Hello,

Our teaching and water-testing laboratories need a hand-pumped bottle-top dispenser that gives set doses of reagent straight from the stock bottle. Today we use measuring cylinders, which are slow and get broken. We expect to need 15,000 a year.

The dose must set from 2.5 to 25 ml in steps of 0.5 ml, and 25 ml must be right within 1.5%. One hand does the work: the user pushes with no more than 50 N, lets go, and it recharges itself. Changing the dose should take under 10 seconds. Users must be able to see air bubbles in the measured liquid.

It screws onto our GL45 bottles (thread 45 x 4 mm, neck bore 30 mm, body 118 mm across, 227.5 mm high). With the pump fully raised, bottle and dispenser must fit under a shelf 450 mm above the bench. A beaker 100 mm across must stand beside the bottle with the jet over its middle. Keep the dispenser under 200 g, so that an empty bottle stays steady. Air entering the bottle must be able to pass through our 0.2 micron filters, which have a Luer slip cone. The jet needs a closure that can't get lost.

The liquids are watery: dilute acids, alkalis and bleach, ethanol, and salt solutions up to 2.0 g/ml, at 15 to 40 °C. No metal may touch them, and we want no glass in the dispenser. Whatever touches the liquid must either stand 15 minutes at 121 °C in the autoclave or be cheap and quick to replace by hand.

We aim at a works cost of 20 euros each, without tooling. A plastics moulder will make it. On threads under 10 mm in diameter his tools can't form a pitch above 2.4 mm, and assembly is by hand at a bench.

Regards,
Laboratory supplies purchasing

**Design reasoning**

**What the brief fixes**

- The dose is 25 ml and the push 50 N at most.
- The hardest refill is 2.0 g/ml from a nearly empty bottle, lifted about 0.31 m: 2000 x 9.81 x 0.31 = 6.1 kPa.
- The jet must stand at least 50 mm off the bottle's side, so 109 mm from its axis.

**1. A piston pump above the neck, with its spring on the dry side**

A spring under the piston would be the shortest layout, but it puts metal in the liquid. So the spring stands above the cylinder, between a fixed inner sleeve and a lid that carries a sliding outer sleeve. A push on the lid delivers; the spring lifts the piston.

**2. A bore of 24.6 mm**

The area is 475 mm², so 25 ml takes 52.6 mm of stroke and 0.5 ml takes 1.05 mm.

- A 20 mm bore needs 79.6 mm. Stroke counts twice in the height, once as cylinder and once as travel, so the raised pump would stand at 469 mm, over the shelf limit.
- A 32 mm bore shrinks a step to 0.62 mm and raises the suction force by 69%.

**3. A throwaway cartridge of PP and LDPE**

A ground glass barrel with a PTFE plunger would be accurate, but glass is excluded and it works against the 20 euros. Instead the cylinder is clear PP with a 1.3 mm wall, and the LDPE piston has its seal moulded on. The lip is 0.34 mm larger than the bore and drags an estimated 5 N, or 7.5 N at the tight end.

LDPE doesn't stand the autoclave, so the cartridge is replaced. It turns into the valve block by a Luer lock, in about 0.9 turn. The thread has a pitch of 2.35 mm, because the moulder can't form the standard's 2.5.

The cylinder's floor rises 4.3 mm into the piston's skirt, with the port at its top, so air leaves first.

Set down in the block's recess, the cylinder would be hidden by the red grip ring at doses below about 3.5 ml. So it stands 9 mm higher, on a ring moulded in the block, and its liquid begins 1.2 mm above the grip ring.

**4. A spring between two limits**

At full height it must beat 2.9 N of suction, 1.2 N to open the filling valve, 7.5 N of lip and about 0.5 N of weight: 12.1 N. Stainless 301 wire of 1.4 mm, 23.7 mm outside, with 10.5 active coils gives 70,000 x 1.4⁴ / (8 x 22.3³ x 10.5) = 0.29 N/mm. From 125 mm free it gives 14.6 N at 74.4 mm and 29.8 N at 21.8 mm.

**5. Rubber discs as valves**

Balls need a seat that faces up, and the outlet lies level. An EPDM disc bent over a ring seat closes in any position and needs no spring. The filling disc is preloaded by 0.25 mm and the discharge disc by 0.3 mm. They should open at about 0.025 and 0.1 bar, still to be tested.

**6. A sliding stop with teeth sets the dose**

A screw adjuster with a 2 mm pitch would need 24 turns from 2.5 to 25 ml. Here an acetal stop slides in a slot of the outer sleeve and meets the inner sleeve's guide ring at the end of refill. A pointer outside has teeth, one to each 0.5 ml. Half a turn of the knob backs it off by 0.625 mm, more than the 0.35 mm tooth height. The user first holds the pump down, which takes the spring off the stop.

With the pump locked down the teeth carry 30 N, and their flanks push the pointer outward with about 45 N without friction. A knob tightened to 0.15 N m clamps with roughly 150 / (0.2 x 5) = 150 N.

**7. A slide in the lid couples the piston**

The cartridge must change without tools. A red slide with a keyhole moves 6 mm: its wide end passes the rod's button, its narrow end holds the neck.

**8. A tube carried by an arm**

A moulded spout would need 3 mm core pins, one of them over 60 mm long, that meet at the corner, and such pins bend in the mould. An extruded PP tube, 4.5 x 3 mm, is bent hot at a radius of four diameters. Alone it would fail: pressing on the closure with 15 N, 60.5 mm from its socket, gives 15 x 60.5 / 7.2 = 126 MPa. A PP arm therefore carries it. The closure hangs on a strap whose eye is captive inside the arm.

**9. PC outside, PP inside**

PC makes stiff, clear sleeves, but alkalis attack it, so it stays out of the liquid path. Sleeves and cylinder are clear so that bubbles show. The block, tubes, connector and valve cage are PP, and with the EPDM discs and rings they are meant for the autoclave. The block's waist is cored to thin webs to save mass; a sprung band covers the pockets.

**How the pieces are made**

- Valve block: injection moulded, with a separate tool part for each unscrewed thread; flutes keep it from turning.
- Cylinder: moulded on a polished core without draft; the retainer's groove is ramped both ways to strip.
- Piston: the wiping edge lies in an unsplit ring, with the seam 0.8 mm behind it.
- Inner sleeve, nut, knob and the cylinder's Luer collar: unscrewing cores.
- Outer sleeve: split slides form slot, teeth and scale; three blades form guiding lands without draft.
- Connector and valve housing: split slides outside.
- Band, arm, cap, lid and stop: side cores or pins.
- Grip ring, retainer, valve cage, pointer and lock slide: two tool halves.
- Valve discs: pressed and cured, parted at the disc's back.
- Tubes: extruded and cut. Spring: coiled and passivated.
- Bought: O-rings 16 x 1.5 and 11 x 1.5, each squeezed from 1.5 to 1.15 mm, or 23%.

**Order of assembly**

1. Spring the band round the block.
2. Press the filling disc into its cage and the cage into the housing; add the ring and screw the housing in.
3. Lay the discharge tube and the cap's eye in the arm. Pass the connector through the nut and press it into arm, eye and tube. Add disc and ring; tighten the nut.
4. Push the piston into the cylinder, snap in the retainer, lock the cartridge into the block.
5. Put the stop through the outer sleeve's slot; add pointer and knob. Drop the inner sleeve through and glue on the grip ring.
6. Add the spring, weld the lid on ultrasonically, push in the slide.
7. Screw the pump over the cartridge, press down and close the slide. Push in the filling tube and test by weighing water.

**Check against the brief**

- 2.5 to 25 ml in 0.5 ml steps: met, with teeth 1.05 mm apart and up to 52.6 mm of travel.
- 1.5% at 25 ml: to be tested. It allows 0.79 mm of stroke error if the bore is exact; the pointer's play is 0.1 mm, and 0.1 mm on the bore takes another 0.8%.
- Push of 50 N: 29.8 + 7.5 + 4.8 = 42 N at the end of a slow, central push; lip and valve forces to be tested, and the flow drag of a quicker push to be worked out.
- Recharges itself: 14.6 N against 12.1 N by calculation; to be tested with the densest liquid.
- New dose in 10 seconds: to be tested.
- Bubbles visible: missed in part. The clear cylinder and sleeves show the liquid above the grip ring, but the piston's white skirt hides its top 4 mm, which at 2.5 ml is 4 of 5.3 mm. Before release the skirt must be made clear enough to show bubbles, proved by trial. The model doesn't have this change yet: it still has the white skirt.
- GL45 bottle: met, the thread is 45 x 4 mm and the block's boss takes 26 mm of the 30 mm neck bore.
- 450 mm shelf: met, 415 mm fully raised.
- 100 mm beaker: met, the jet is 67.5 mm from the bottle's side.
- 200 g: estimated at 158 g, to be weighed.
- Filter: met, a Luer female vent at the back.
- Captive closure: met; its seal is to be tested.
- No metal in the liquid, no glass: met.
- Liquids at 15 to 40 °C: materials chosen for them; soak test to be done.
- Autoclave or replace: to be tested over repeated cycles. The PP and EPDM pieces are chosen for 121 °C, and the cartridge changes by hand; its cost isn't worked out yet.
- 20 euros: not costed. Moulded seals, the plastic cartridge and snap joints serve it.
- 15,000 a year: moulding suits it, but 19 injection tools are a large outlay.

**Weak spots still open**

- At 25 ml the sleeves guide each other over only 26 mm, while the lid's edge is 29.5 mm off the axis. A push on the very edge can bind. The outer sleeve must grow downward, where 11.7 mm is free above the grip ring.
- Pressed down, the spring is about 3 mm from solid, less than the 7 mm that EN 13906 advises. Inner sleeve, piston rod and spring must each grow by about 4 mm, for which the shelf leaves room.
- The Luer lock's pitch isn't standard, so other makes of Luer lock may not seat. The buyer must be asked whether one make of cartridge will do.
- The filling tube draws air with about 11 mm of liquid left, roughly 100 ml. It must be cut 4 mm longer, which keeps it 2.8 mm off the bottle's floor.

design.py (build123d, millimetres) builds the pieces and their assembly, and ends with product, the parts list, where each made piece names the folder of its shop programs. Its other words: bodies: what moves as one, the first standing still; joins: how the copies of a body hold; joints: a tree, each at 0 in the pose drawn; after: joints that move first; holds_by: the pair that keeps a setting, or hand, or load; stops: copies that meet at the end of a range; springs: their two ends; order: each copy with the way it comes from, and how far; show: about six seconds of the product at work; comes_out: pulls right out; prop: only held or worked on; bends: pressed aside as the other moves; limbs: a latch, tab or flap that bends as part of its piece; yearly: how many are made in a year; spec: the ratings, loads, sizes and flows of such a product; turn: leaves its place by turning; aside: pushed off its place meanwhile. Part 1 of 2:

FILE: design.py
"""Bottle-top dispenser, 2.5 to 25 ml: a push on the lid delivers, a spring refills."""
from math import cos, hypot, pi, radians, sin, sqrt, tan

from build123d import *


DRAFT = 0.8
SLOPE = tan(radians(DRAFT))
PLAY = 0.3
SNUG, FIT = 0.035, 0.1  # a side: a light press, a close sliding fit

# Bottle
BOTTLE_D, BOTTLE_WALL, NECK_BORE, LUG_D = 118, 3.5, 30, 59.5
BOTTLE_H = 227.5
GL45_D, GL45_PITCH, GL45_THREAD_H, GL45_DEPTH = 45, 4, 12, 23.5
RIM_LIP_D, RIM_LIP_H = 37, 3  # the lip that seals on the bottle's rim
RIM_Z = GL45_DEPTH - RIM_LIP_H

# Valve block; heights from the collar's lower edge
BLOCK_D, COLLAR_H, WAIST_TOP, DECK = 50, 26, 45.4, 47.4
BAND_WALL, FLUTES, FLUTE_W, FLUTE_DEPTH = 1.2, 12, 8, 0.7
SPOUT_Z = (COLLAR_H + WAIST_TOP) / 2
PUMP_THREAD, PUMP_PITCH, PUMP_THREAD_H = 34, 2, 7.5
VENT_X, VENT_BOSS_D = 14.3, 8
LUER_TIP, LUER_MOUTH, LUER_TAPER, LUER_LEN, LUER_DEPTH = 3.97, 4.29, 0.06, 9.2, 7.6  # standard Luer cone
LUER_THREAD, LUER_STARTS, LUER_COLLAR, HUB_THREAD_H = 7.9, 2, 7, 5.5  # Luer lock: a shallow thread on a 6.7 hub
LUER_PITCH = 2.35  # the standard has 2.5

# Valves
RING_BORE, INLET_RING_BORE, CORD, GLAND = 11, 16, 1.5, 1.15
INLET_GLAND_D, INLET_GLAND_H = INLET_RING_BORE + 3.7, 1.8  # the smooth wall round the inlet's ring
INLET_THREAD, VALVE_PITCH, INLET_THREAD_H, HOUSING_H = 22, 1.5, 9, 25
CHAMBER_D, THROAT_D, CAGE_H = 14.2, 5, 5
FILL_D, FILL_WALL, FILL_SOCKET, FILL_LEN = 7.6, 0.8, 11.5, 204
SOCKET_TAPER, TUBE_PRESS = 0.05, 0.2  # on the diameter: both tubes wedge in long taper sockets
SOCKET_SPARE = 1.5  # the taper runs on past the tube's end
DISC_T, HUB_D, HUB_H, STEM_D = 0.85, 3, 2, 2.4  # both valves are rubber discs, bent over their seats
DISC_D, DISC_SEAT_D, DISC_PRELOAD = 9.8, 8.4, 0.3  # discharge: opens at 0.1 bar
SEAL_D, SEAL_SEAT_D, SEAL_PRELOAD = 11.8, 10.6, 0.25  # filling: opens at 0.025 bar
SEAL_DEPTH = CAGE_H + HUB_H + DISC_T

# Spout; distances from the pump's axis
OUTLET_THREAD, OUTLET_NECK, OUTLET_SEAT, OUTLET_END, FLANGE_T = 18, 15.6, 27, 39, 2.5
NUT_D, NUT_FROM, NUT_TO, NUT_RIBS = 24, 26.5, 44, 60
SPIGOT_D, SPIGOT_FLATS, BARB, NOSE_D, TUBE_FROM, TUBE_SOCKET = 10, 8, 0.35, 7, 59, 7
EYE_D, WEB_AT, WEB_T, WEB_DEPTH, CLIP_GAP = 10, 57.5, 1.8, 7.2, 3.1
TUBE_D, TUBE_WALL, BEND_R, REACH, TIP_DROP = 4.5, 0.75, 18, 126.5, 35.2
ARM_FROM, ARM_CONE, ARM_ROOT_R, ARM_TIP_R, ARM_WALL = NUT_TO + 0.3, 56.5, 9.3, 3.6, 1.2
ARM_ROOT_DEPTH, ARM_DEPTH, ARM_DROP = 8.5, 5.6, 22
CAP_DROP, CAP_H, CAP_D, CAP_FLANGE_D, CAP_RIBS = 30.6, 13.6, 7.8, 14, 24
CAP_TAPER, CAP_PRESS = 0.1, 0.05
STRAP_W, STRAP_T = 2.5, 0.9
STRAP_THIN = 0.35  # moulded in its curve, so thinned until the loose cap hangs 20 clear of the jet
STRAP_PATH = [(6, -0.7), (31, 0.6), (71.3, 20.6), (74.3, 26), (78.7, 38)]  # from the cap's mouth

# Cartridge
BORE, CYLINDER_WALL, CYLINDER_H, CYLINDER_Z = 24.6, 1.3, 65.6, DECK + 8.2  # the liquid begins above the grip ring
LIP_T, LIP_LEN, LIP_H, LIP_PRESS = 0.8, 4, 0.2, 0.17  # a skirt that thins to its wiping edge and drags about 5 N
LIP_PARTING = 1  # the mould's seam lies this high, on the dry side
FLOOR_RISE = LIP_LEN + PLAY  # the floor fills the piston's skirt, so that air leaves first
HUB_TOP = CYLINDER_Z + FLOOR_RISE - LUER_LEN + (LUER_MOUTH - LUER_TIP + 2 * SNUG) / LUER_TAPER  # the cone is tight when the foot lands on the block
MM_PER_ML = 1000 / (pi * BORE**2 / 4)
LEAST_ML, SET_ML, FULL_ML, STEP_ML = 2.5, 15, 25, 0.5
STROKE, FULL_STROKE, TOOTH = SET_ML * MM_PER_ML, FULL_ML * MM_PER_ML, STEP_ML * MM_PER_ML
PISTON_Z = CYLINDER_Z + CYLINDER_WALL + FLOOR_RISE - LIP_LEN + STROKE
ROD_D, ROD_RIB, BUTTON_D, ROD_NECK_D, HEAD_H = 17, 2, 8.5, 4.5, 5.8
HOOK_DEPTH, HOOK, HOOK_GAP, RETAINER_HUB = 3.2, 0.4, 8, 3

# Pump; the slot faces PUMP_TURN round from +x
PUMP_TURN = -68.5
INNER_D, INNER_H, FOOT_D, SHOULDER_H, GUIDE_D, GUIDE_H = 38.4, 98.5, 37.4, 75.4, 43.3, 13.9
GRIP_D, GRIP_H = 49.2, 8.3
OUTER_D, OUTER_H, OUTER_BORE, FLANGE_D, FLANGE_H, RIM_H, STEP_H = 48, 79, 43.6, 58, 5, 3.8, 2.5
BORE_LEAN = tan(radians(0.55))  # the bore's draft
LAND_W, LAND_TURN, LAND_TOP = 3, 135, 69  # three lands without draft guide the sleeve; the wide one carries the stop
SKIRT_D, SKIRT_H, DIRECTOR_H = 54.6, 3, 0.4  # the lid's spigot and the ridge that starts its weld
OVERRUN = 0.5  # the piston lands on the floor this much before the lid would meet the inner sleeve
LID_Z = DECK + INNER_H + OVERRUN + STROKE
OUTER_Z = LID_Z - OUTER_H
SPRING_D, SPRING_WIRE, SPRING_COILS = 23.7, 1.4, 10.5
SPRING_FREE = 125  # 0.29 N/mm in stainless: 14.6 N at 25 ml, 29.8 N pressed down
SPRING_Z = DECK + SHOULDER_H + 1.8
SPRING_LEN = LID_Z - SPRING_Z

# Volume setting; distances from the pump's axis
STOP_H, STOP_W, KEEL_H, STUD_D, STUD_PITCH, STUD_END, KEY_END = 6, 13, 2, 5, 1.25, 36.6, 26.1
STOP_Z = DECK + INNER_H - GUIDE_H - STOP_H / 2
ZERO_H = STOP_Z + STROKE - OUTER_Z
STOP_R = OUTER_BORE / 2
SLOT_W, TRACK_W, TRACK_X, TOOTH_H = 5.4, 9.8, 24.4, 0.35
POINTER_D, POINTER_TIP, KNOB_X, KNOB_D, KNOB_H, KNOB_FLUTES = 11.5, 10.8, 26.6, 9.4, 13.5, 12
TICK_END, TICK_SHORT, TICK_MID, TICK_LONG, TICK_ZERO = -26, 7, 10, 15, 31  # degrees
TICK_W, TICK_DEPTH = 0.35, 0.2

# Lid and piston lock; heights from the lid's underside
LID_D, LID_EDGE, LID_H, LID_WALL = 59, 4.5, 8.8, 2
DOME_R = ((LID_D / 2) ** 2 + (LID_H - LID_EDGE) ** 2) / (2 * (LID_H - LID_EDGE))
CHANNEL_W, CHANNEL_FLOOR, BRIDGE_D, BRIDGE_Z = 20.6, 2.2, 25, 6.6
LOCK_TRAVEL, SLIDE_WALL, SLIDE_TOP, PAD_RIBS = 6, 1.5, 5.4, 7
PAD_PROUD, PAD_SUNK, PAD_SINK = 0.6, 0.2, 0.09  # one pad stands proud; the other sinks inward, and passes under the bridge
BUMP_X, BUMP_L, BUMP_W, BUMP_DEPTH, DETENT, TONGUE_ROOT = 22.4, 2.2, 4, 0.9, 0.55, 9
LOCK_PRELOAD, RAMP_H = 0.15, 0.7  # the slide's plate springs against the piston's button

UP = (Align.CENTER, Align.CENTER, Align.MIN)


def turn(profile, mode=Mode.ADD, plane=Plane.XZ):
    """Revolves (radius, height) points about the plane's y axis; a third number rounds that corner."""
    with BuildSketch(plane) as section:
        Polygon(*[point[:2] for point in profile], align=None)
        for r, z, corner in (point for point in profile if len(point) == 3):
            fillet(section.vertices().sort_by_distance((r, z))[0], corner)
    return revolve(section.sketch, Axis(plane.origin, plane.y_dir), mode=mode)


def dome(r, below=0, sink=0):
    """The point of the lid's dome at radius r, or of a face under it that sinks further toward the middle."""
    return r, LID_H - DOME_R + sqrt(DOME_R**2 - r**2) - below - sink * (LID_D / 2 - r)


def domed(r0, r1, floor, below, sink=0, grooves=0):
    """A ring from r0 to r1 with drafted sides, its top following the lid's dome; grooves is the depth of its grip grooves."""
    inner, middle, outer = (dome(r, below, sink) for r in (r0, (r0 + r1) / 2, r1))
    lean = SLOPE * (inner[1] - floor)
    with BuildSketch(Plane.XZ) as section:
        with BuildLine():
            ThreePointArc(inner, middle, outer)
            Polyline(outer, (r1 + lean, floor), (max(r0 - lean, 0), floor), inner)
        make_face()
        for k in range(PAD_RIBS if grooves else 0):
            x, z = dome(LID_D / 2 - 2.3 - 1.3 * k, below + grooves, sink)
            Polygon((x - 0.1, z), (x + 0.1, z), (x + 0.55, z + 1.1), (x - 0.55, z + 1.1), align=None, mode=Mode.SUBTRACT)
    return revolve(section.sketch, Axis.Z, mode=Mode.PRIVATE)


def teeth(below, above):
    """The zigzag of the volume track, as (distance from the axis, height from the stop) points."""
    return [(TRACK_X - TOOTH_H * (k % 2), k * TOOTH / 2) for k in range(-2 * below, 2 * above + 1)]


def make_bottle():
    r, neck, top, collar = BOTTLE_D / 2, GL45_D / 2, BOTTLE_H, BOTTLE_H - RIM_Z
    with BuildPart() as bottle:
        with BuildSketch(Plane.XZ) as section:
            with BuildLine():
                Polyline((r, collar - 74.5), (r, 0), (0, 0), (0, 4), (r - BOTTLE_WALL, 4), (r - BOTTLE_WALL, collar - 74.5))
                Spline((r - BOTTLE_WALL, collar - 74.5), (48, collar - 51.5), (29, collar - 32.5), (NECK_BORE / 2, collar - 4.5), tangents=((0, 1), (0, 1)))
                Polyline((NECK_BORE / 2, collar - 4.5), (NECK_BORE / 2, top), (neck, top), (neck, top - GL45_THREAD_H), (neck - 1.3, top - GL45_THREAD_H - 1),  # GL45 neck
                         (neck - 1.3, collar + 0.5), (neck, collar - 1.5), (neck, collar - 4), (26, collar - 5.5), (26, collar - 17.5))
                Spline((26, collar - 17.5), (32.5, collar - 30), (51.5, collar - 50), (r, collar - 74.5), tangents=((0, -1), (0, -1)))
            make_face()
            fillet(section.vertices().filter_by(lambda v: v.Y < 5 and v.X > 1), 6)
        revolve(axis=Axis.Z)
        turn([(25, collar - 6), (LUG_D / 2, collar - 6, 0.8), (LUG_D / 2, collar - 12, 2), (25, collar - 12.5)])
        with BuildSketch(Plane.XY.offset(collar - 8.5)):  # notches for a seal cap
            with PolarLocations(LUG_D / 2, 4, 52):
                Rectangle(6, 6)
        extrude(amount=3, mode=Mode.SUBTRACT)
    return bottle.part


OUTWARD = Plane((0, 0, SPOUT_Z), x_dir=(0, 0, 1), z_dir=(0, -1, 0))
BACKWARD = Plane((0, 0, SPOUT_Z), x_dir=(0, 0, 1), z_dir=(0, 1, 0))


def make_valve_block():
    r, waist, hub = BLOCK_D / 2, BLOCK_D / 2 - BAND_WALL - 0.05, LUER_THREAD / 2
    top, recess, seat = DECK + PUMP_THREAD_H, DECK - 0.8, DISC_SEAT_D / 2
    pocket = (WAIST_TOP - COLLAR_H - 3.6) / 2
    with BuildPart() as block:
        turn([(GL45_D / 2, RIM_Z - GL45_THREAD_H), (GL45_D / 2 + 0.15, 0), (r - COLLAR_H * SLOPE, 0, 0.6), (r, COLLAR_H), (waist, COLLAR_H), (waist, WAIST_TOP), (r, WAIST_TOP), (r - 0.1, DECK),
              (PUMP_THREAD / 2, DECK), (PUMP_THREAD / 2, top), (14.8, top), (14.7, recess, 0.5), (0, recess), (0, GL45_DEPTH), (GL45_D / 2, GL45_DEPTH)])  # GL45 cap
        turn([(RIM_LIP_D / 2 - 0.2, RIM_Z), (RIM_LIP_D / 2 + 0.2, RIM_Z), (RIM_LIP_D / 2 + 0.7, GL45_DEPTH), (RIM_LIP_D / 2 - 0.7, GL45_DEPTH)])
        with BuildSketch(Plane.XY.offset(COLLAR_H - 2)):
            with PolarLocations(r, FLUTES, 180 / FLUTES):
                Rectangle(4, FLUTE_W)
            Circle(r - FLUTE_DEPTH, mode=Mode.SUBTRACT)
        extrude(amount=-COLLAR_H, taper=-DRAFT, mode=Mode.SUBTRACT)
        with BuildSketch(Plane.XZ.offset(1), Plane.XZ.rotated((0, 0, 180)).offset(1)):  # the waist is cored to three crossing webs
            with Locations((0, SPOUT_Z)), GridLocations(r + 2, pocket + 2, 2, 2):
                Rectangle(r, pocket)
        extrude(amount=r, taper=-DRAFT, mode=Mode.SUBTRACT)
        boss, inlet = GL45_DEPTH - INLET_THREAD_H, INLET_THREAD / 2
        turn([(0, GL45_DEPTH), (INLET_GLAND_D / 2, GL45_DEPTH), (INLET_GLAND_D / 2, GL45_DEPTH - INLET_GLAND_H), (inlet, GL45_DEPTH - INLET_GLAND_H), (inlet, boss), (inlet + 1.9, boss),
              (inlet + 2.1, COLLAR_H - 1), (4, COLLAR_H - 1), (4, recess - 0.5), (0, recess - 0.5)])
        turn([(0, 0), (3.7, 0), (4.6, OUTLET_SEAT - 5.2), (OUTLET_NECK / 2, OUTLET_SEAT - 4.8), (OUTLET_NECK / 2, NUT_FROM), (OUTLET_THREAD / 2, NUT_FROM + 1),
              (OUTLET_THREAD / 2, OUTLET_END), (0, OUTLET_END)], plane=OUTWARD)
        turn([(0, VENT_X - 3), (VENT_BOSS_D / 2, VENT_X - 2.9), (VENT_BOSS_D / 2, r - 0.4), (0, r - 0.4)], plane=BACKWARD)
        with Locations((VENT_X, 0, COLLAR_H)):
            Cylinder(2.6, SPOUT_Z - COLLAR_H, align=UP)
        turn([(10.35, recess - 0.5), (12.45, recess - 0.5), (12.3, CYLINDER_Z), (10.5, CYLINDER_Z)])  # a ring carries the cylinder's foot
        turn([(0, recess - 0.4), (hub + 0.1, recess - 0.4), (hub, HUB_TOP - HUB_THREAD_H), (hub, HUB_TOP), (0, HUB_TOP)])  # Luer lock hub
        turn([(0, GL45_DEPTH), (2.2, GL45_DEPTH), ((LUER_MOUTH - LUER_DEPTH * LUER_TAPER) / 2, HUB_TOP - LUER_DEPTH), (LUER_MOUTH / 2, HUB_TOP), (0, HUB_TOP)], Mode.SUBTRACT)  # Luer female cone
        turn([(0, 0), (1.4, 0), (1.65, OUTLET_SEAT - 1.2), (seat - 0.3, OUTLET_SEAT - 1.2), (seat, OUTLET_SEAT), (seat + 0.4, OUTLET_SEAT), (seat + 0.5, OUTLET_SEAT - 0.8),
              (RING_BORE / 2 - 0.12, OUTLET_SEAT - 0.8), (RING_BORE / 2, OUTLET_END - GLAND), (7.35, OUTLET_END - GLAND), (7.35, OUTLET_END), (0, OUTLET_END)], Mode.SUBTRACT, OUTWARD)
        turn([(0, VENT_X - 1.4), ((LUER_MOUTH - (r + 1 - VENT_X) * LUER_TAPER) / 2, VENT_X - 1.4), (LUER_MOUTH / 2, r - 0.4), (0, r - 0.4)], Mode.SUBTRACT, BACKWARD)  # vent, Luer female for a filter's slip cone
        with Locations((VENT_X, 0, GL45_DEPTH)):
            Cone(1.1, 0.95, SPOUT_Z - GL45_DEPTH, align=UP, mode=Mode.SUBTRACT)
    return block.part


def make_band():
    r, h = BLOCK_D / 2, (WAIST_TOP - COLLAR_H - PLAY) / 2
    with BuildPart() as band:
        turn([(r - BAND_WALL + 2 * h * SLOPE, -h), (r + 2 * h * SLOPE, -h), (r, h), (r - BAND_WALL, h)])
        with BuildSketch(Plane.YZ):
            Circle(OUTLET_NECK / 2 + PLAY)
            Rectangle(2, 3 * h)  # the ends meet behind the nut
        extrude(amount=-BLOCK_D, mode=Mode.SUBTRACT)
        with BuildSketch(Plane.YZ):
            Circle(VENT_BOSS_D / 2 + 0.1)
        extrude(amount=BLOCK_D, mode=Mode.SUBTRACT)
    return band.part


def make_o_ring(bore):
    with BuildPart() as ring:
        Torus((bore + CORD) / 2, CORD / 2)
    return ring.part


def make_valve_housing():
    chamber, throat, seat, spigot, pilot = CHAMBER_D / 2, THROAT_D / 2, SEAL_SEAT_D / 2, INLET_RING_BORE / 2, INLET_GLAND_D / 2 - FIT
    crest, floor, shoulder, end = SEAL_PRELOAD - SEAL_DEPTH, -SEAL_DEPTH - 1.3, -INLET_GLAND_H - 0.4, FILL_SOCKET - HOUSING_H
    socket = lambda z: ((FILL_D - TUBE_PRESS + (end - z) * SOCKET_TAPER) / 2, z)
    with BuildPart() as housing:
        turn([(chamber + CAGE_H * SLOPE, 0), (spigot, 0), (spigot, -GLAND), (pilot, -GLAND), (pilot, shoulder), (INLET_THREAD / 2, shoulder), (INLET_THREAD / 2, -INLET_THREAD_H),
              (8.5, -INLET_THREAD_H - 0.3), (6.1, floor - 3, 1), (5.9, -HOUSING_H), (FILL_D / 2 + 0.5, -HOUSING_H), socket(1 - HOUSING_H), socket(end + SOCKET_SPARE),
              (throat + 0.05, end + SOCKET_SPARE), (throat, floor), (seat - 0.6, floor), (seat - 0.2, crest), (seat + 0.2, crest), (seat + 0.4, crest - 0.7),
              (chamber - 0.45, crest - 0.7), (chamber - 0.4, -CAGE_H), (chamber, -CAGE_H)])
        with BuildSketch(Plane.XY.offset(floor)):  # ribs bear the disc under pressure
            with PolarLocations(throat + 0.1, 5):
                Rectangle(seat - throat - 0.1, 0.8, align=(Align.MIN, Align.CENTER))
        extrude(amount=-SEAL_DEPTH - floor - 0.05)
        with Locations((0, 0, -HOUSING_H)):
            Box(INLET_THREAD, 2.4, 5, mode=Mode.SUBTRACT)  # coin slot
    return housing.part


def make_valve_body():
    r = CHAMBER_D / 2 + SNUG
    with BuildPart() as body:
        turn([(r - 1, 0), (r, 0), (r + CAGE_H * SLOPE, CAGE_H), (r - 1.1, CAGE_H)])
        with BuildSketch(Plane.XY.offset(CAGE_H)):  # three ribs hold the seal's stem
            with PolarLocations(STEM_D / 2 - 0.3, 3, 60):
                Rectangle(r - STEM_D / 2 - 0.3, 1.1, align=(Align.MIN, Align.CENTER))
        extrude(amount=-CAGE_H, taper=DRAFT)
    return body.part


def make_filling_tube():
    with BuildPart() as tube:
        with BuildSketch():
            Circle(FILL_D / 2)
            Circle(FILL_D / 2 - FILL_WALL, mode=Mode.SUBTRACT)
        extrude(amount=-FILL_LEN - FILL_D)
        split(bisect_by=Plane((0, 0, -FILL_LEN), z_dir=(-sin(radians(30)), 0, cos(radians(30)))))
    return tube.part


def valve_disc(d):
    hub = DISC_T + HUB_H
    with BuildPart() as valve:
        turn([(0, 0), (d / 2, 0), (d / 2, DISC_T), (HUB_D / 2, DISC_T), (HUB_D / 2, hub), (STEM_D / 2, hub), (STEM_D / 2, hub + 3), (0.8, hub + 3.6), (0, hub + 3.6)])
    return valve.part


def make_valve_seal():
    return valve_disc(SEAL_D)


def make_discharge_valve():
    return valve_disc(DISC_D)


def make_connector():
    start, nose = OUTLET_SEAT - DISC_PRELOAD + DISC_T + HUB_H - OUTLET_END, TUBE_FROM - OUTLET_END
    barb, web, end = ARM_FROM + WEB_T + PLAY - OUTLET_END, WEB_AT - WEB_T - OUTLET_END, nose + TUBE_SOCKET
    spigot, socket, bore = SPIGOT_D / 2, (TUBE_D - TUBE_PRESS) / 2, TUBE_D / 2 - TUBE_WALL
    with BuildPart() as connector:
        turn([(4.1, start), (RING_BORE / 2 - 0.3, start), (RING_BORE / 2 - 0.15, 0), (8, 0), (7.95, FLANGE_T), (spigot, FLANGE_T), (spigot, barb), (spigot + BARB, barb), (spigot + BARB, barb + 0.3),
              (NOSE_D / 2, web), (NOSE_D / 2, nose), (NOSE_D / 2 - 0.1, end), (socket + 0.45, end), (socket + (TUBE_SOCKET - 1) * SOCKET_TAPER / 2, end - 1),
              (socket - SOCKET_SPARE * SOCKET_TAPER / 2, nose - SOCKET_SPARE), (bore + 0.3, nose - SOCKET_SPARE), (bore + 0.05, 1), (3.95, 0)])
        with BuildSketch(Plane.XY.offset(start)):  # three ribs hold the valve's stem
            with PolarLocations(STEM_D / 2 - 0.25, 3):
                Rectangle(3.5, 0.9, align=(Align.MIN, Align.CENTER))
        extrude(amount=1 - start, taper=-DRAFT)
        with BuildSketch(Plane.XY.offset(ARM_FROM - PLAY - OUTLET_END)):  # two flats key the arm
            with GridLocations(0, SPIGOT_FLATS + 2, 1, 2):
                Rectangle(2 * SPIGOT_D, 2)
        extrude(amount=web, mode=Mode.SUBTRACT)
    return connector.part


def make_locking_nut():
    r, h, seat, hole = NUT_D / 2, NUT_TO - NUT_FROM, OUTLET_END + FLANGE_T - NUT_FROM, SPIGOT_D / 2 + BARB + PLAY / 2
    with BuildPart() as nut:
        turn([(OUTLET_THREAD / 2, 0), (r - 0.6, 0), (r, 1), (r - 0.15, h - 3.4), (r - 0.8, h - 3.2), (r - 1.1, h - 0.6), (r - 1.6, h), (hole, h),
              (hole, seat), (OUTLET_THREAD / 2, seat, 0.5)])
        with BuildSketch(Plane.XY.offset(3)):
            with PolarLocations(r + 0.1, NUT_RIBS):
                Rectangle(0.75, 0.75, rotation=45)
        extrude(amount=h - 3, taper=-DRAFT, mode=Mode.SUBTRACT)
    return nut.part


def make_discharge_tube():
    length = REACH - TUBE_FROM
    with BuildPart() as tube:
        with BuildLine(Plane.XZ):
            FilletPolyline((0, 0), (-length, 0), (-length, -TIP_DROP), radius=BEND_R)
        with BuildSketch(Plane.YZ):
            Circle(TUBE_D / 2)
            Circle(TUBE_D / 2 - TUBE_WALL, mode=Mode.SUBTRACT)
        sweep()
    return tube.part


def arch(plane, r, depth):
    """The arm's section: a round back and two sides that open a little."""
    lean = radians(2)
    foot = (r + depth * sin(lean)) / cos(lean)
    with BuildSketch(plane) as section:
        with BuildLine():
            back = CenterArc((0, 0), r, 2, 176)
            Polyline(back @ 1, (-foot, -depth), (foot, -depth), back @ 0)
        make_face()
    return section.sketch


def arm_body(inset=0.0, past=0.0):
    """The arm as a solid, from its root along -x; inset gives the room inside, which runs past the open edges."""
    bend, root, tip = ARM_FROM - REACH + BEND_R, ARM_ROOT_R - inset, ARM_TIP_R - inset
    across, level = lambda x: Plane.YZ.offset(x), lambda z: Plane((bend - BEND_R, 0, z), x_dir=(0, 1, 0), z_dir=(0, 0, 1))
    with BuildPart() as body:
        loft([arch(across(past), root, ARM_ROOT_DEPTH + 1 + past), arch(across(ARM_FROM - ARM_CONE), root, ARM_ROOT_DEPTH + 1 + past), arch(across(bend), tip, ARM_DEPTH + past)], ruled=True)
        revolve(arch(across(bend), tip, ARM_DEPTH + past), Axis((bend, 0, -BEND_R), (0, -1, 0)), 90)
        loft([arch(level(-BEND_R), tip, ARM_DEPTH + past), arch(level(-ARM_DROP - past), tip + 0.1, ARM_DEPTH + past - 0.1)], ruled=True)
    return body.part


def under_arm(lift=0.0):
    """All that lies below the arm's lower edge, behind the bend."""
    step = ARM_FROM - ARM_CONE
    edge = [(20, -ARM_ROOT_DEPTH), (step - 1, -ARM_ROOT_DEPTH), (step - 6, -ARM_DEPTH), (ARM_FROM - REACH + BEND_R, -ARM_DEPTH)]
    with BuildSketch(Plane.XZ) as side:
        Polygon(*[(x, z + lift) for x, z in edge], (edge[-1][0], -ARM_DROP), (20, -ARM_DROP), align=None)
    return extrude(side.sketch, 3 * ARM_ROOT_R, both=True, mode=Mode.PRIVATE)


def open_back(margin=0.0):
    """The back of the bend, where the tube lies open."""
    with BuildSketch(Plane.XZ) as side:
        with Locations((ARM_FROM - REACH + BEND_R, -BEND_R)):
            Polygon((-2 * BEND_R, 0.5 - margin), (margin, 0.5 - margin), (margin, BEND_R), (3 + margin, BEND_R + 6), (-2 * BEND_R, BEND_R + 6), align=None)
            Circle(BEND_R + 1 - margin, mode=Mode.SUBTRACT)
    return extrude(side.sketch, ARM_ROOT_R, both=True, mode=Mode.PRIVATE)


def arm_seats():
    """The connector's seats in the arm's two webs."""
    with BuildPart() as seats:
        with BuildSketch(Plane.YZ.offset(1)):
            Circle(SPIGOT_D / 2 - SNUG)
            Rectangle(SPIGOT_FLATS, 2 * SPIGOT_D, mode=Mode.INTERSECT)
        extrude(amount=-WEB_T - 2)
        with BuildSketch(Plane.YZ):
            Circle(NOSE_D / 2 - SNUG)
        extrude(amount=ARM_FROM - WEB_AT - WEB_T)
    return seats.part


def make_spout_arm():
    bend = ARM_FROM - REACH + BEND_R
    with BuildPart() as room:
        add(arm_body(ARM_WALL, 1))
        for x, depth in ((-WEB_T / 2, 2 * ARM_ROOT_DEPTH), (ARM_FROM - WEB_AT, WEB_DEPTH)):  # two webs, the strap's eye between them
            with BuildSketch(Plane((x, 0, ARM_ROOT_R))):
                Rectangle(WEB_T, 3 * ARM_ROOT_R)
            extrude(amount=-ARM_ROOT_R - depth, taper=DRAFT, mode=Mode.SUBTRACT)
        split(bisect_by=Plane.YZ.offset(-1), keep=Keep.BOTTOM)
    with BuildPart() as arm:
        add(arm_body())
        for cut in (room.part, under_arm(), open_back(), arm_seats()):
            add(cut, mode=Mode.SUBTRACT)
        with BuildSketch(Plane.YZ.offset(bend)):  # two lips clip the tube's bend
            Polygon((2.8, 0), (CLIP_GAP / 2, -2), (CLIP_GAP / 2, -2.4), (2.8, -ARM_DEPTH + 0.3), align=None)
            mirror(about=Plane.YZ)
        revolve(axis=Axis((bend, 0, -BEND_R), (0, -1, 0)), revolution_arc=90)
    return arm.part


def strap_line():
    a, b, c, d, e = STRAP_PATH
    with BuildLine(Plane.XZ) as line:
        straight = Line(a, b)
        sag = TangentArc(b, c, tangent=straight % 1)
        rise = TangentArc(c, d, tangent=sag % 1)
        PolarLine(d, hypot(e[0] - d[0], e[1] - d[1]), direction=rise % 1)
    return line.wire()


def strap_side():
    """The strap seen from its edge: it thins from the cap on, and is thick again at the eye."""
    straight, sag, rise, eye = strap_line().order_edges()
    section = lambda edge, at, thickness: Face.make_rect(2 * EYE_D, thickness, Plane(edge @ at, x_dir=(0, 1, 0), z_dir=edge % at))
    with BuildPart() as side:
        loft([section(straight, 0, STRAP_T), section(straight, 1, STRAP_THIN)], ruled=True)
        sweep(section(sag, 0, STRAP_THIN), sag)
        loft([section(rise, 0, STRAP_THIN), section(rise, 1, STRAP_T)], ruled=True)
        sweep(section(eye, 0, STRAP_T), eye)
    return side.part


def make_stopper_cap():
    r, rim, bore, seat = CAP_D / 2, CAP_FLANGE_D / 2, TUBE_D / 2 - CAP_PRESS, CAP_DROP - TIP_DROP
    with BuildPart() as cap:
        with BuildSketch(Plane.YZ.offset(STRAP_PATH[0][0])):
            with Locations((0, CAP_DROP / 2 - 2)):
                Rectangle(STRAP_W, CAP_DROP)
            with Locations((0, CAP_DROP)):  # the eye on the connector
                Circle(EYE_D / 2 + 1.5)
                Circle(EYE_D / 2, mode=Mode.SUBTRACT)
        extrude(amount=REACH)
        add(strap_side(), mode=Mode.INTERSECT)
        with BuildSketch(Plane.XY.offset(-1.25)):
            Polygon((5.5, -3.5), (10, -STRAP_W / 2 + 0.1), (10, STRAP_W / 2 - 0.1), (5.5, 3.5), align=None)
        extrude(amount=1.1)
        turn([(0, -CAP_H), (r - 0.25, -CAP_H, 1), (r, -3.4, 1), (rim - 1.3, -1.4), (rim, -1.4, 0.5), (rim, 0, 0.5), (rim - 1.4, 0),
              (bore + 0.7, -1.4), (bore - (seat + 1.9) * CAP_TAPER / 2, -1.9), (bore - (seat + CAP_H - 1.5) * CAP_TAPER / 2, 1.5 - CAP_H, 0.6), (0, 1.5 - CAP_H)])  # a taper, pushed on until it holds
        with BuildSketch(Plane.XY.offset(-4)):
            with PolarLocations(r + 0.05, CAP_RIBS):
                Rectangle(0.4, 0.4, rotation=45)
        extrude(amount=-CAP_H, taper=-DRAFT, mode=Mode.SUBTRACT)
    return cap.part


def make_cylinder():
    r, out, root, hook = BORE / 2, BORE / 2 + CYLINDER_WALL, (LUER_TIP + LUER_LEN * LUER_TAPER) / 2, CYLINDER_H - HOOK_DEPTH
    tip, collar, floor, moat = FLOOR_RISE - LUER_LEN, FLOOR_RISE - LUER_COLLAR, FLOOR_RISE + CYLINDER_WALL, r - 1.1
    with BuildPart() as cylinder:
        turn([(1.2, tip), (LUER_TIP / 2, tip), (root, FLOOR_RISE), (LUER_THREAD / 2, FLOOR_RISE), (LUER_THREAD / 2, collar), (5.5, collar), (5.6, FLOOR_RISE),  # Luer male lock
              (moat - 1.45, FLOOR_RISE, 0.4), (moat - 1.3, 0), (out, 0, 0.6), (out, CYLINDER_H), (r + 0.35, CYLINDER_H), (r, CYLINDER_H - 1),
              (r, hook + 1.1), (r + HOOK, hook + 0.5), (r + HOOK, hook - 0.6), (r, hook - 1.4),  # the retainer's groove, ramped both ways to strip from the core
              (r, CYLINDER_WALL), (moat, CYLINDER_WALL), (moat - 0.15, floor, 0.3), (1.35, floor)])
    return cylinder.part


def make_retainer():
    r, hole, h = BORE / 2 - 0.05, ROD_D / 2 + 0.5, 1
    with BuildPart() as ring:
        turn([(hole, 0), (r - 1.15, 0), (r - 1, -HOOK_DEPTH - 1.3), (r - 0.1, -HOOK_DEPTH - 1.3), (r + HOOK, -HOOK_DEPTH - 0.3), (r + HOOK, 0.45 - HOOK_DEPTH), (r, 1.05 - HOOK_DEPTH),
              (r - 0.05, h), (hole, h)])
        with BuildSketch():  # gaps between four hooks
            with PolarLocations(r, 4):
                Rectangle(10, HOOK_GAP)
        extrude(amount=-6, taper=-1, mode=Mode.SUBTRACT)
        with BuildSketch():  # ears on the cylinder's rim
            with PolarLocations(r, 4):
                Rectangle(4, HOOK_GAP - 2)
            Circle(BORE / 2 + CYLINDER_WALL, mode=Mode.INTERSECT)
        extrude(amount=h)
        turn([(hole, 0), (hole + 0.05, -RETAINER_HUB), (hole + 1, -RETAINER_HUB), (hole + 1.05, 0)])  # the hub keeps the ring from twisting under its hooks
    return ring.part


def make_piston():
    lip, head, rod, button, lid = BORE / 2 + LIP_PRESS, BORE / 2 - 0.15, ROD_D / 2, BUTTON_D / 2, LID_Z - PISTON_Z
    neck_from, neck_to = lid + CHANNEL_FLOOR - 0.2, lid + SLIDE_TOP - LOCK_PRELOAD
    with BuildPart() as piston:
        turn([(0, LIP_LEN), (head - LIP_T, LIP_LEN, 0.3), (head - LIP_T + 0.05, 1.6), (lip - 0.65, 0), (lip - 0.15, 0), (lip, LIP_H), (lip - 0.23, LIP_PARTING),
              (head, HEAD_H - 0.4), (0, HEAD_H)])
        with BuildSketch(Plane.XY.offset(HEAD_H - 1)):
            Rectangle(ROD_D, ROD_RIB)
            Polygon((0, -rod), (ROD_RIB / 2 - 0.15, -rod), (ROD_RIB / 2, 0), (ROD_RIB / 2 - 0.15, rod), (0.15 - ROD_RIB / 2, rod), (-ROD_RIB / 2, 0), (0.15 - ROD_RIB / 2, -rod), align=None)
            Circle(rod - 0.01, mode=Mode.INTERSECT)
        extrude(amount=lid - HEAD_H)
        turn([(0, lid - 2.4), (rod, lid - 2), (rod, lid - 0.1), (button + 1.2, lid), (button, lid), (button, neck_from), (ROD_NECK_D / 2, neck_from + 0.1), (ROD_NECK_D / 2, neck_to),
              (button, neck_to), (button, lid + LID_H - 0.4), (button - 0.4, lid + LID_H - 0.1), (0, lid + LID_H)])
    return piston.part


def make_inner_sleeve():
    r, guide, rod, ring, seat = INNER_D / 2, GUIDE_D / 2, ROD_D / 2 + PLAY, INNER_H - GUIDE_H, SPRING_Z - DECK
    with BuildPart() as sleeve:
        turn([(PUMP_THREAD / 2, 0), (FOOT_D / 2 - GRIP_H * SLOPE, 0), (FOOT_D / 2, GRIP_H), (r, GRIP_H), (r, ring), (guide, ring), (guide, INNER_H), (guide - 2.1, INNER_H), (guide - 2.25, ring + 2.4),
              (16.9, ring + 2.4, 1), (16.7, seat, 1), (rod + 1.45, seat, 0.3), (rod + 1.25, ring + 2), (rod, ring + 2), (rod + 0.12, SHOULDER_H + 1), (rod + 0.8, SHOULDER_H),
              (16.2, SHOULDER_H, 1), (16.85, PUMP_THREAD_H + 1), (PUMP_THREAD / 2, PUMP_THREAD_H + 1)])
    return sleeve.part


def make_grip_ring():
    r, bore = GRIP_D / 2, FOOT_D / 2 + 0.1  # the glue line
    with BuildPart() as ring:
        turn([(bore - GRIP_H * SLOPE, 0.1), (bore + 1.45, 0.1), (bore + 1.6, GRIP_H - 1.8), (r - 2.3, GRIP_H - 1.8), (r - 2.2, 0.1), (r, 0.1), (r - 0.12, GRIP_H - 0.3), (r - 0.4, GRIP_H), (bore, GRIP_H)])
        with BuildSketch():
            with PolarLocations(r + 39.35, FLUTES, 15):
                Circle(40)
        extrude(amount=GRIP_H, taper=-DRAFT, mode=Mode.SUBTRACT)
    return ring.part


def director(z):
    """The ridge on the sleeve's flange that melts into the lid, from outside in."""
    r = (FLANGE_D + SKIRT_D) / 4
    return [(r + DIRECTOR_H, z), (r, z + DIRECTOR_H), (r - DIRECTOR_H, z)]


def make_outer_sleeve():
    r, bore, flange, rim = OUTER_D / 2, OUTER_BORE / 2, OUTER_H - FLANGE_H, INNER_D / 2 + 0.15
    floor, low, high = OUTER_H - SKIRT_H - PLAY, ZERO_H - FULL_STROKE - STOP_H / 2, ZERO_H + STOP_H / 2
    with BuildPart() as sleeve:
        turn([(rim, 0), (r - 2.2, 0, 0.6), (r - 2.1, STEP_H), (r, STEP_H + 0.3, 1), (r, flange - 5, 12), (r + 2.6, flange), (FLANGE_D / 2, flange, 0.6), (FLANGE_D / 2, OUTER_H),
              *director(OUTER_H), (SKIRT_D / 2 + FIT, OUTER_H), (SKIRT_D / 2 + FIT / 2, floor), (r + 1.1, floor),
              (bore + FIT + (flange - 4 - RIM_H) * BORE_LEAN, flange - 4, 12), (bore + FIT, RIM_H), (rim + 0.07, RIM_H)])
        with BuildSketch(Plane.XY.offset(RIM_H)):  # lands
            Rectangle(r, STOP_W + 2, align=(Align.MIN, Align.CENTER))
            for way in (-1, 1):
                Rectangle(r, LAND_W, way * LAND_TURN, align=(Align.MIN, Align.CENTER))
            Circle(r - 0.5, mode=Mode.INTERSECT)
            Circle(bore - 1, mode=Mode.SUBTRACT)
        extrude(amount=LAND_TOP - RIM_H, taper=0.55)
        with Locations((0, 0, RIM_H)):
            Cylinder(bore, LAND_TOP, align=UP, mode=Mode.SUBTRACT)
        with BuildSketch(Plane.XZ.shift_origin((0, 0, STOP_Z - OUTER_Z))):
            track = teeth(24, 34)
            Polygon(*track, (r - 1.2, track[-1][1] + 0.5), (r - 1.2, track[0][1] - 0.5), align=None)
        extrude(amount=TRACK_W / 2, both=True)
        with Locations((r, 0, low)):
            Box(8, SLOT_W, high - low, align=UP, mode=Mode.SUBTRACT)
        steps = [0, *range(round(LEAST_ML / STEP_ML), round(FULL_ML / STEP_ML) + 1)]
        for arc, marks in ((TICK_ZERO, steps[:1]), (TICK_LONG, steps[6::10]), (TICK_MID, steps[1::10]), (TICK_SHORT, [k for k in steps if k % 5])):
            with BuildSketch(Plane.XZ.rotated((0, 0, TICK_END - arc))):
                with Locations(*[(r, ZERO_H - k * TOOTH) for k in marks]):
                    Rectangle(2 * TICK_DEPTH, TICK_W)
            revolve(axis=Axis.Z, revolution_arc=arc, mode=Mode.SUBTRACT)
    return sleeve.part


def make_spring():
    with BuildPart() as spring:
        Cylinder(SPRING_D / 2, SPRING_LEN, align=UP)
        Cylinder(SPRING_D / 2 - SPRING_WIRE, SPRING_LEN, align=UP, mode=Mode.SUBTRACT)
    return spring.part


def make_volume_stop():
    h, keel = STOP_H / 2, SLOT_W / 2 + 1.3
    with BuildPart() as stop:
        with BuildSketch():
            Circle(STOP_R)
            Circle(INNER_D / 2 + 2 * FIT, mode=Mode.SUBTRACT)
        extrude(amount=STOP_H, both=True)
        with BuildSketch(Plane.YZ):  # a keel lengthens the guide
            Polygon((STOP_W / 2, h), (STOP_W / 2, -h), (keel + 1, -h), (keel, -h - KEEL_H), (0, -h - KEEL_H), (0, h), align=None)
            mirror(about=Plane.YZ)
        extrude(amount=STOP_R, mode=Mode.INTERSECT)
        with Locations((STOP_R - 1, 0, 0)):
            Box(KEY_END - STOP_R + 1, SLOT_W - PLAY, STOP_H, align=(Align.MIN, Align.CENTER, Align.CENTER))
        along = Plane(origin=(0, 0, 0), x_dir=(0, 0, 1), z_dir=(0, 1, 0))
        turn([(0, STOP_R), (STUD_D / 2, STOP_R), (STUD_D / 2, STUD_END - 0.5), (STUD_D / 2 - 0.5, STUD_END), (0, STUD_END)], plane=along)
        turn([(0, STOP_R - 4), (1.1, STOP_R - 4), (0.9, KEY_END - 2), (0, KEY_END - 2)], Mode.SUBTRACT, along)
    return stop.part


def make_pointer():
    r = POINTER_D / 2
    with BuildPart() as pointer:
        with BuildSketch(Plane.YZ.offset(STOP_R - 1)):
            Circle(r)
            Polygon((-POINTER_TIP, 0.25), (-POINTER_TIP, -0.25), (-2, -r + 0.5), (-2, r - 0.5), align=None)
            Rectangle(SLOT_W, STOP_H + FIT, mode=Mode.SUBTRACT)
        extrude(amount=KNOB_X - STOP_R + 1)
        with BuildSketch():
            Circle(OUTER_D / 2 + 0.45)
            Polygon((KNOB_X, -KNOB_D / 2), (22.9, -POINTER_TIP - 0.1), (KNOB_X + 1, -POINTER_TIP - 0.1), align=None)
        extrude(amount=POINTER_D, both=True, mode=Mode.SUBTRACT)
        with BuildSketch(Plane.XZ.offset(TRACK_W / 2 + PLAY)):
            Polygon(*teeth(6, 6), (STOP_R, 6 * TOOTH), (STOP_R, -6 * TOOTH), align=None)
        extrude(amount=POINTER_D + 1, dir=(0, 1, 0), mode=Mode.SUBTRACT)
    return pointer.part


def make_knob():
    r, depth = KNOB_D / 2, KNOB_H - 2.4
    with BuildPart() as knob:
        turn([(STUD_D / 2, 0), (r, 0), (r - 0.4, KNOB_H - 0.5), (r - 0.9, KNOB_H), (1.2, KNOB_H), (0.8, KNOB_H - 0.4), (0, KNOB_H - 0.4), (0, depth), (STUD_D / 2, depth)])
        with BuildSketch(Plane.XY.offset(0.8)):
            with PolarLocations(r + 0.9, KNOB_FLUTES):
                Circle(1.2)
        extrude(amount=KNOB_H, taper=-1.5, mode=Mode.SUBTRACT)
    return knob.part


def make_lid():
    r, skirt, collar = LID_D / 2, SKIRT_D / 2 - LID_WALL, SPRING_D / 2 - SPRING_WIRE - 0.2
    with BuildPart() as hollow:
        add(domed(0, skirt - 0.1, -1, LID_WALL))
        with BuildSketch(Plane.XY.offset(-1)):
            Rectangle(LID_D, CHANNEL_W + 2 * LID_WALL - 0.4)
        extrude(amount=LID_H, taper=-DRAFT, mode=Mode.SUBTRACT)
    with BuildPart() as channel:
        with BuildSketch(Plane.XY.offset(CHANNEL_FLOOR)):
            Rectangle(LID_D + 2, CHANNEL_W)
        extrude(amount=LID_H, taper=-DRAFT)
        turn([(0, BRIDGE_Z), (BRIDGE_D / 2, BRIDGE_Z), (BRIDGE_D / 2, LID_H + 4), (0, LID_H + 4)], Mode.SUBTRACT)
    with BuildPart() as lid:
        add(domed(0, r, 0, 0))
        turn([(skirt + 0.05, 1), (skirt + 0.1, -SKIRT_H), (SKIRT_D / 2 - FIT / 2, -SKIRT_H), (SKIRT_D / 2, 0), (SKIRT_D / 2, 1)])
        turn(director(0), Mode.SUBTRACT)
        turn([(collar - 1.45, 1), (collar - 1.35, -7), (collar - 0.15, -7), (collar, 1)])  # centres the spring
        add(hollow, mode=Mode.SUBTRACT)
        add(channel, mode=Mode.SUBTRACT)
        Cylinder(BUTTON_D / 2 + 0.15, 3 * LID_H, mode=Mode.SUBTRACT)
        x, deep, ridge = BUMP_X - LOCK_TRAVEL, -BUMP_DEPTH - FIT, DETENT - BUMP_DEPTH
        with BuildSketch(Plane.XZ.shift_origin((0, 0, CHANNEL_FLOOR))):  # the bump's track: a square stop, the open detent, a ridge, the shut detent
            Polygon((x, 0), (x, deep), (x + 1.4, deep), (x + 2.1, ridge), (BUMP_X - DETENT, ridge), (BUMP_X + FIT, deep), (BUMP_X + 1.6, deep), (BUMP_X + 2.6, 0), align=None)
        extrude(amount=BUMP_W / 2 + PLAY, both=True, mode=Mode.SUBTRACT)
    return lid.part


def make_lock_slide():
    r, bridge, width, under, rail = LID_D / 2, BRIDGE_D / 2, CHANNEL_W - PLAY, SLIDE_TOP - SLIDE_WALL, BRIDGE_Z - 0.15
    with BuildPart() as pad:
        add(domed(bridge + 0.1, r + 0.5, CHANNEL_FLOOR, -PAD_PROUD, grooves=0.6))
        split(bisect_by=Plane.YZ, keep=Keep.BOTTOM)
    with BuildPart() as tongue:
        add(domed(bridge, r - 0.2, CHANNEL_FLOOR, PAD_SUNK, PAD_SINK, grooves=0.4))
        split(bisect_by=Plane.YZ.offset(LOCK_TRAVEL), keep=Keep.TOP)
        with Locations((LOCK_TRAVEL, 0)):
            Cylinder(bridge, 2 * LID_H, mode=Mode.SUBTRACT)
    with BuildPart() as hollow:
        add(domed(bridge + SLIDE_WALL, r - 1.1, 0, SLIDE_WALL - 0.3))
        split(bisect_by=Plane.YZ, keep=Keep.BOTTOM)
        Cylinder(bridge + 3, under, align=UP)
        with BuildSketch():
            Rectangle(2 * LID_D, width - 2 * SLIDE_WALL)
        extrude(amount=LID_H, taper=DRAFT, mode=Mode.INTERSECT)
    with BuildPart() as clearance:  # frees the tongue
        add(domed(1, r - 1.6, 0, PAD_SUNK + SLIDE_WALL, PAD_SINK))
        Cylinder(r + 1, CHANNEL_FLOOR + FIT, align=UP)
        Box(LID_D + 2, LID_D + 2, 2 * under, mode=Mode.INTERSECT)
        split(bisect_by=Plane.YZ.offset(TONGUE_ROOT))
    with BuildPart() as slide:
        with Locations((0, 0, CHANNEL_FLOOR)):
            Cylinder(bridge + LOCK_TRAVEL + 1, SLIDE_TOP - CHANNEL_FLOOR, align=UP)
        add([pad.part, tongue.part])
        with BuildSketch(Plane.XZ.offset(-width / 2), Plane.XZ.offset(width / 2 - SLIDE_WALL)):  # two rails run under the bridge
            Polygon((-bridge, under), (TONGUE_ROOT, under), (TONGUE_ROOT, SLIDE_TOP), (TONGUE_ROOT - 1.5, rail), (-bridge, rail), align=None)
        extrude(amount=SLIDE_WALL)
        with BuildSketch(Plane.XY.offset(CHANNEL_FLOOR)):
            Rectangle(2 * LID_D, width)
        extrude(amount=LID_H, taper=DRAFT, mode=Mode.INTERSECT)
        add([hollow.part, clearance.part], mode=Mode.SUBTRACT)
        with BuildSketch(Plane.XY.offset(CHANNEL_FLOOR + 0.4)):  # jaws round the rod's neck, clear of the floor
            SlotCenterPoint((LOCK_TRAVEL / 2, 0), (0, 0), ROD_NECK_D + 3.3)
        extrude(amount=under - CHANNEL_FLOOR, taper=-DRAFT)
        with BuildSketch():  # keyhole
            SlotCenterPoint((LOCK_TRAVEL / 2, 0), (0, 0), ROD_NECK_D + 0.3)
            with Locations((LOCK_TRAVEL, 0)):
                Circle(BUTTON_D / 2 + 0.25)
        extrude(amount=LID_H, mode=Mode.SUBTRACT)
        with Locations((LOCK_TRAVEL, 0, SLIDE_TOP - RAMP_H)):  # ramp under the rod's button
            Cone(BUTTON_D / 2 + 0.25, BUTTON_D / 2 + 1.75, RAMP_H, align=UP, mode=Mode.SUBTRACT)
        with BuildSketch(Plane.XZ.shift_origin((BUMP_X, 0, CHANNEL_FLOOR))):  # the bump, with a ramp for going in
            Polygon((0, -BUMP_DEPTH), (BUMP_L - 1, -BUMP_DEPTH), (BUMP_L, 0.1), (BUMP_L, 2.1), (0, 2.1), align=None)
        extrude(amount=BUMP_W / 2, both=True)
    return slide.part


BASE = BOTTLE_H - RIM_Z
CEILING = BASE + GL45_DEPTH
AXIS_Z = BASE + SPOUT_Z
OUT = [cos(radians(PUMP_TURN)), sin(radians(PUMP_TURN)), 0]
IN = [-OUT[0], -OUT[1], 0]


def on_axis(z):
    return Location((0, 0, BASE + z))


def on_pump(z):
    return Location((0, 0, BASE + z), (0, 0, PUMP_TURN))


def at_pump(x, z):
    return [x * OUT[0], x * OUT[1], BASE + z]


def on_spout(distance):
    return Location((-distance, 0, AXIS_Z), (0, -90, 0))


def made(name, material, finish, **more):
    return {name: {"folder": name.lower().replace(" ", "_"), "material": material, "finish": finish, **more}}


def thread(male, d, pitch, start, end, **more):
    return {"male": male, "d": d, "pitch": pitch, "from": start, "to": end, **more}

BLACK, RED, WHITE = "#26282a plastic", "#c8322b plastic", "#e9e7e4 plastic"
THREADS = {
    "Bottle": [thread(True, GL45_D, GL45_PITCH, [0, 0, BOTTLE_H], [0, 0, BOTTLE_H - GL45_THREAD_H])],
    "Valve block": [thread(False, GL45_D, GL45_PITCH, [0, 0, RIM_Z - GL45_THREAD_H], [0, 0, GL45_DEPTH]),
                    thread(False, INLET_THREAD, VALVE_PITCH, [0, 0, GL45_DEPTH - INLET_THREAD_H], [0, 0, GL45_DEPTH - INLET_GLAND_H]),
                    thread(True, OUTLET_THREAD, VALVE_PITCH, [-OUTLET_END, 0, SPOUT_Z], [-NUT_FROM - 1, 0, SPOUT_Z]),
                    thread(True, PUMP_THREAD, PUMP_PITCH, [0, 0, DECK + PUMP_THREAD_H], [0, 0, DECK]),
                    thread(True, LUER_THREAD, LUER_PITCH, [0, 0, HUB_TOP], [0, 0, HUB_TOP - HUB_THREAD_H], starts=LUER_STARTS)],
    "Valve housing": [thread(True, INLET_THREAD, VALVE_PITCH, [0, 0, -INLET_GLAND_H - 0.4], [0, 0, -INLET_THREAD_H])],
    "Locking nut": [thread(False, OUTLET_THREAD, VALVE_PITCH, [0, 0, 0], [0, 0, OUTLET_END + FLANGE_T - NUT_FROM])],
    "Cylinder": [thread(False, LUER_THREAD, LUER_PITCH, [0, 0, FLOOR_RISE - LUER_COLLAR], [0, 0, FLOOR_RISE], starts=LUER_STARTS)],
    "Inner sleeve": [thread(False, PUMP_THREAD, PUMP_PITCH, [0, 0, 0], [0, 0, PUMP_THREAD_H + 1])],
    "Volume stop": [thread(True, STUD_D, STUD_PITCH, [STUD_END, 0, 0], [KEY_END, 0, 0])],
    "Knob": [thread(False, STUD_D, STUD_PITCH, [0, 0, 0], [0, 0, KNOB_H - 2.4])],
}
MOUNT_TURN, CAP_OFF, DISC_OPEN = 360 * GL45_THREAD_H / GL45_PITCH, 48, 15
STRAP_BEND = strap_line() @ 0.57
ON_CAP, ON_LID, ON_KNOB = [-REACH, 0, AXIS_Z - CAP_DROP - CAP_H / 2], [0, -7, BASE + LID_Z + dome(7)[1]], at_pump(KNOB_X + KNOB_H / 2, STOP_Z)
Z, DOWN, LEFT, RIGHT = [0, 0, 1], [0, 0, -1], [-1, 0, 0], [1, 0, 0]

if __name__ == "__main__":
    assembly = Compound(children=[
        Location((0, 0, 0)) * make_bottle(),  # Bottle-1
        on_axis(0) * make_valve_block(),  # Valve block-1
        on_axis(SPOUT_Z) * make_band(),  # Band-1
        on_axis(GL45_DEPTH - GLAND / 2) * make_o_ring(INLET_RING_BORE),  # Inlet ring-1
        on_axis(GL45_DEPTH) * make_valve_housing(),  # Valve housing-1
        on_axis(GL45_DEPTH - CAGE_H) * make_valve_body(),  # Valve body-1
        on_axis(GL45_DEPTH - SEAL_DEPTH) * make_valve_seal(),  # Valve seal-1
        on_axis(GL45_DEPTH - HOUSING_H + FILL_SOCKET) * make_filling_tube(),  # Filling tube-1
        on_spout(OUTLET_SEAT - DISC_PRELOAD) * make_discharge_valve(),  # Discharge valve-1
        on_spout(OUTLET_END - GLAND / 2) * make_o_ring(RING_BORE),  # Sealing ring-1
        on_spout(OUTLET_END) * make_connector(),  # Connector-1
        on_spout(NUT_FROM) * make_locking_nut(),  # Locking nut-1
        Location((-TUBE_FROM, 0, AXIS_Z)) * make_discharge_tube(),  # Discharge tube-1
        Location((-ARM_FROM, 0, AXIS_Z)) * make_spout_arm(),  # Spout arm-1
        Location((-REACH, 0, AXIS_Z - CAP_DROP)) * make_stopper_cap(),  # Stopper cap-1
        on_axis(CYLINDER_Z) * make_cylinder(),  # Cylinder-1
        on_pump(PISTON_Z) * make_piston(),  # Piston-1
        on_axis(CYLINDER_Z + CYLINDER_H) * make_retainer(),  # Retainer-1
        on_pump(DECK) * make_inner_sleeve(),  # Inner sleeve-1
        on_pump(DECK) * make_grip_ring(),  # Grip ring-1
        on_pump(OUTER_Z) * make_outer_sleeve(),  # Outer sleeve-1
        on_pump(STOP_Z) * make_volume_stop(),  # Volume stop-1
        on_pump(STOP_Z) * make_pointer(),  # Pointer-1
        on_pump(STOP_Z) * Location((KNOB_X, 0, 0), (0, 90, 0)) * make_knob(),  # Knob-1
        on_pump(SPRING_Z) * make_spring(),  # Lifting spring-1
        on_pump(LID_Z) * make_lid(),  # Lid-1
        on_pump(LID_Z) * make_lock_slide(),  # Lock slide-1
    ])

product = {
    "name": "Bottle-top dispenser 2.5 to 25 ml",
    "yearly": 15000,
    "pieces": {
        "Bottle": {"bought": "reagent bottle, GL45 neck", "material": "amber glass", "finish": "#5a2d10 glass", "prop": True, "threads": THREADS["Bottle"]},
        **made("Valve block", "PP", BLACK, threads=THREADS["Valve block"]),
        **made("Band", "PP", "#a9aaad plastic", flexible=True),
        "Inlet ring": {"bought": "ORING 16x1.5", "material": "rubber EPDM", "finish": "black rubber"},
        "Sealing ring": {"bought": "ORING 11x1.5", "material": "rubber EPDM", "finish": "black rubber"},
        **made("Valve housing", "PP medical", WHITE, threads=THREADS["Valve housing"]),
        **made("Valve body", "PP", WHITE),
        **made("Valve seal", "rubber EPDM", "black rubber"),
        **made("Filling tube", "PP", WHITE),
        **made("Discharge valve", "rubber EPDM", "black rubber"),
        **made("Connector", "PP", WHITE),
        **made("Locking nut", "PP", BLACK, threads=THREADS["Locking nut"]),
        **made("Discharge tube", "PP", WHITE),
        **made("Spout arm", "PP", "#cfcfd1 plastic"),
        **made("Stopper cap", "PP medical", BLACK, flexible=True),  # only strap and eye bend
        **made("Cylinder", "PP medical", "clear", threads=THREADS["Cylinder"]),
        **made("Piston", "LDPE", WHITE),  # soft, so that the lip gives way in the bore and drags less than the spring lifts
        **made("Retainer", "PP", WHITE),
        **made("Inner sleeve", "PC", "clear", threads=THREADS["Inner sleeve"]),
        **made("Grip ring", "PC", RED),
        **made("Outer sleeve", "PC", "clear"),
        **made("Volume stop", "acetal (POM)", BLACK, threads=THREADS["Volume stop"]),
        **made("Pointer", "PC", RED),
        **made("Knob", "PC", BLACK, threads=THREADS["Knob"]),
        **made("Lifting spring", "stainless spring steel 301", "stainless steel"),
        **made("Lid", "PC", BLACK),
        **made("Lock slide", "PC", RED, flexible=True),  # only tongue and keyhole plate bend
    },
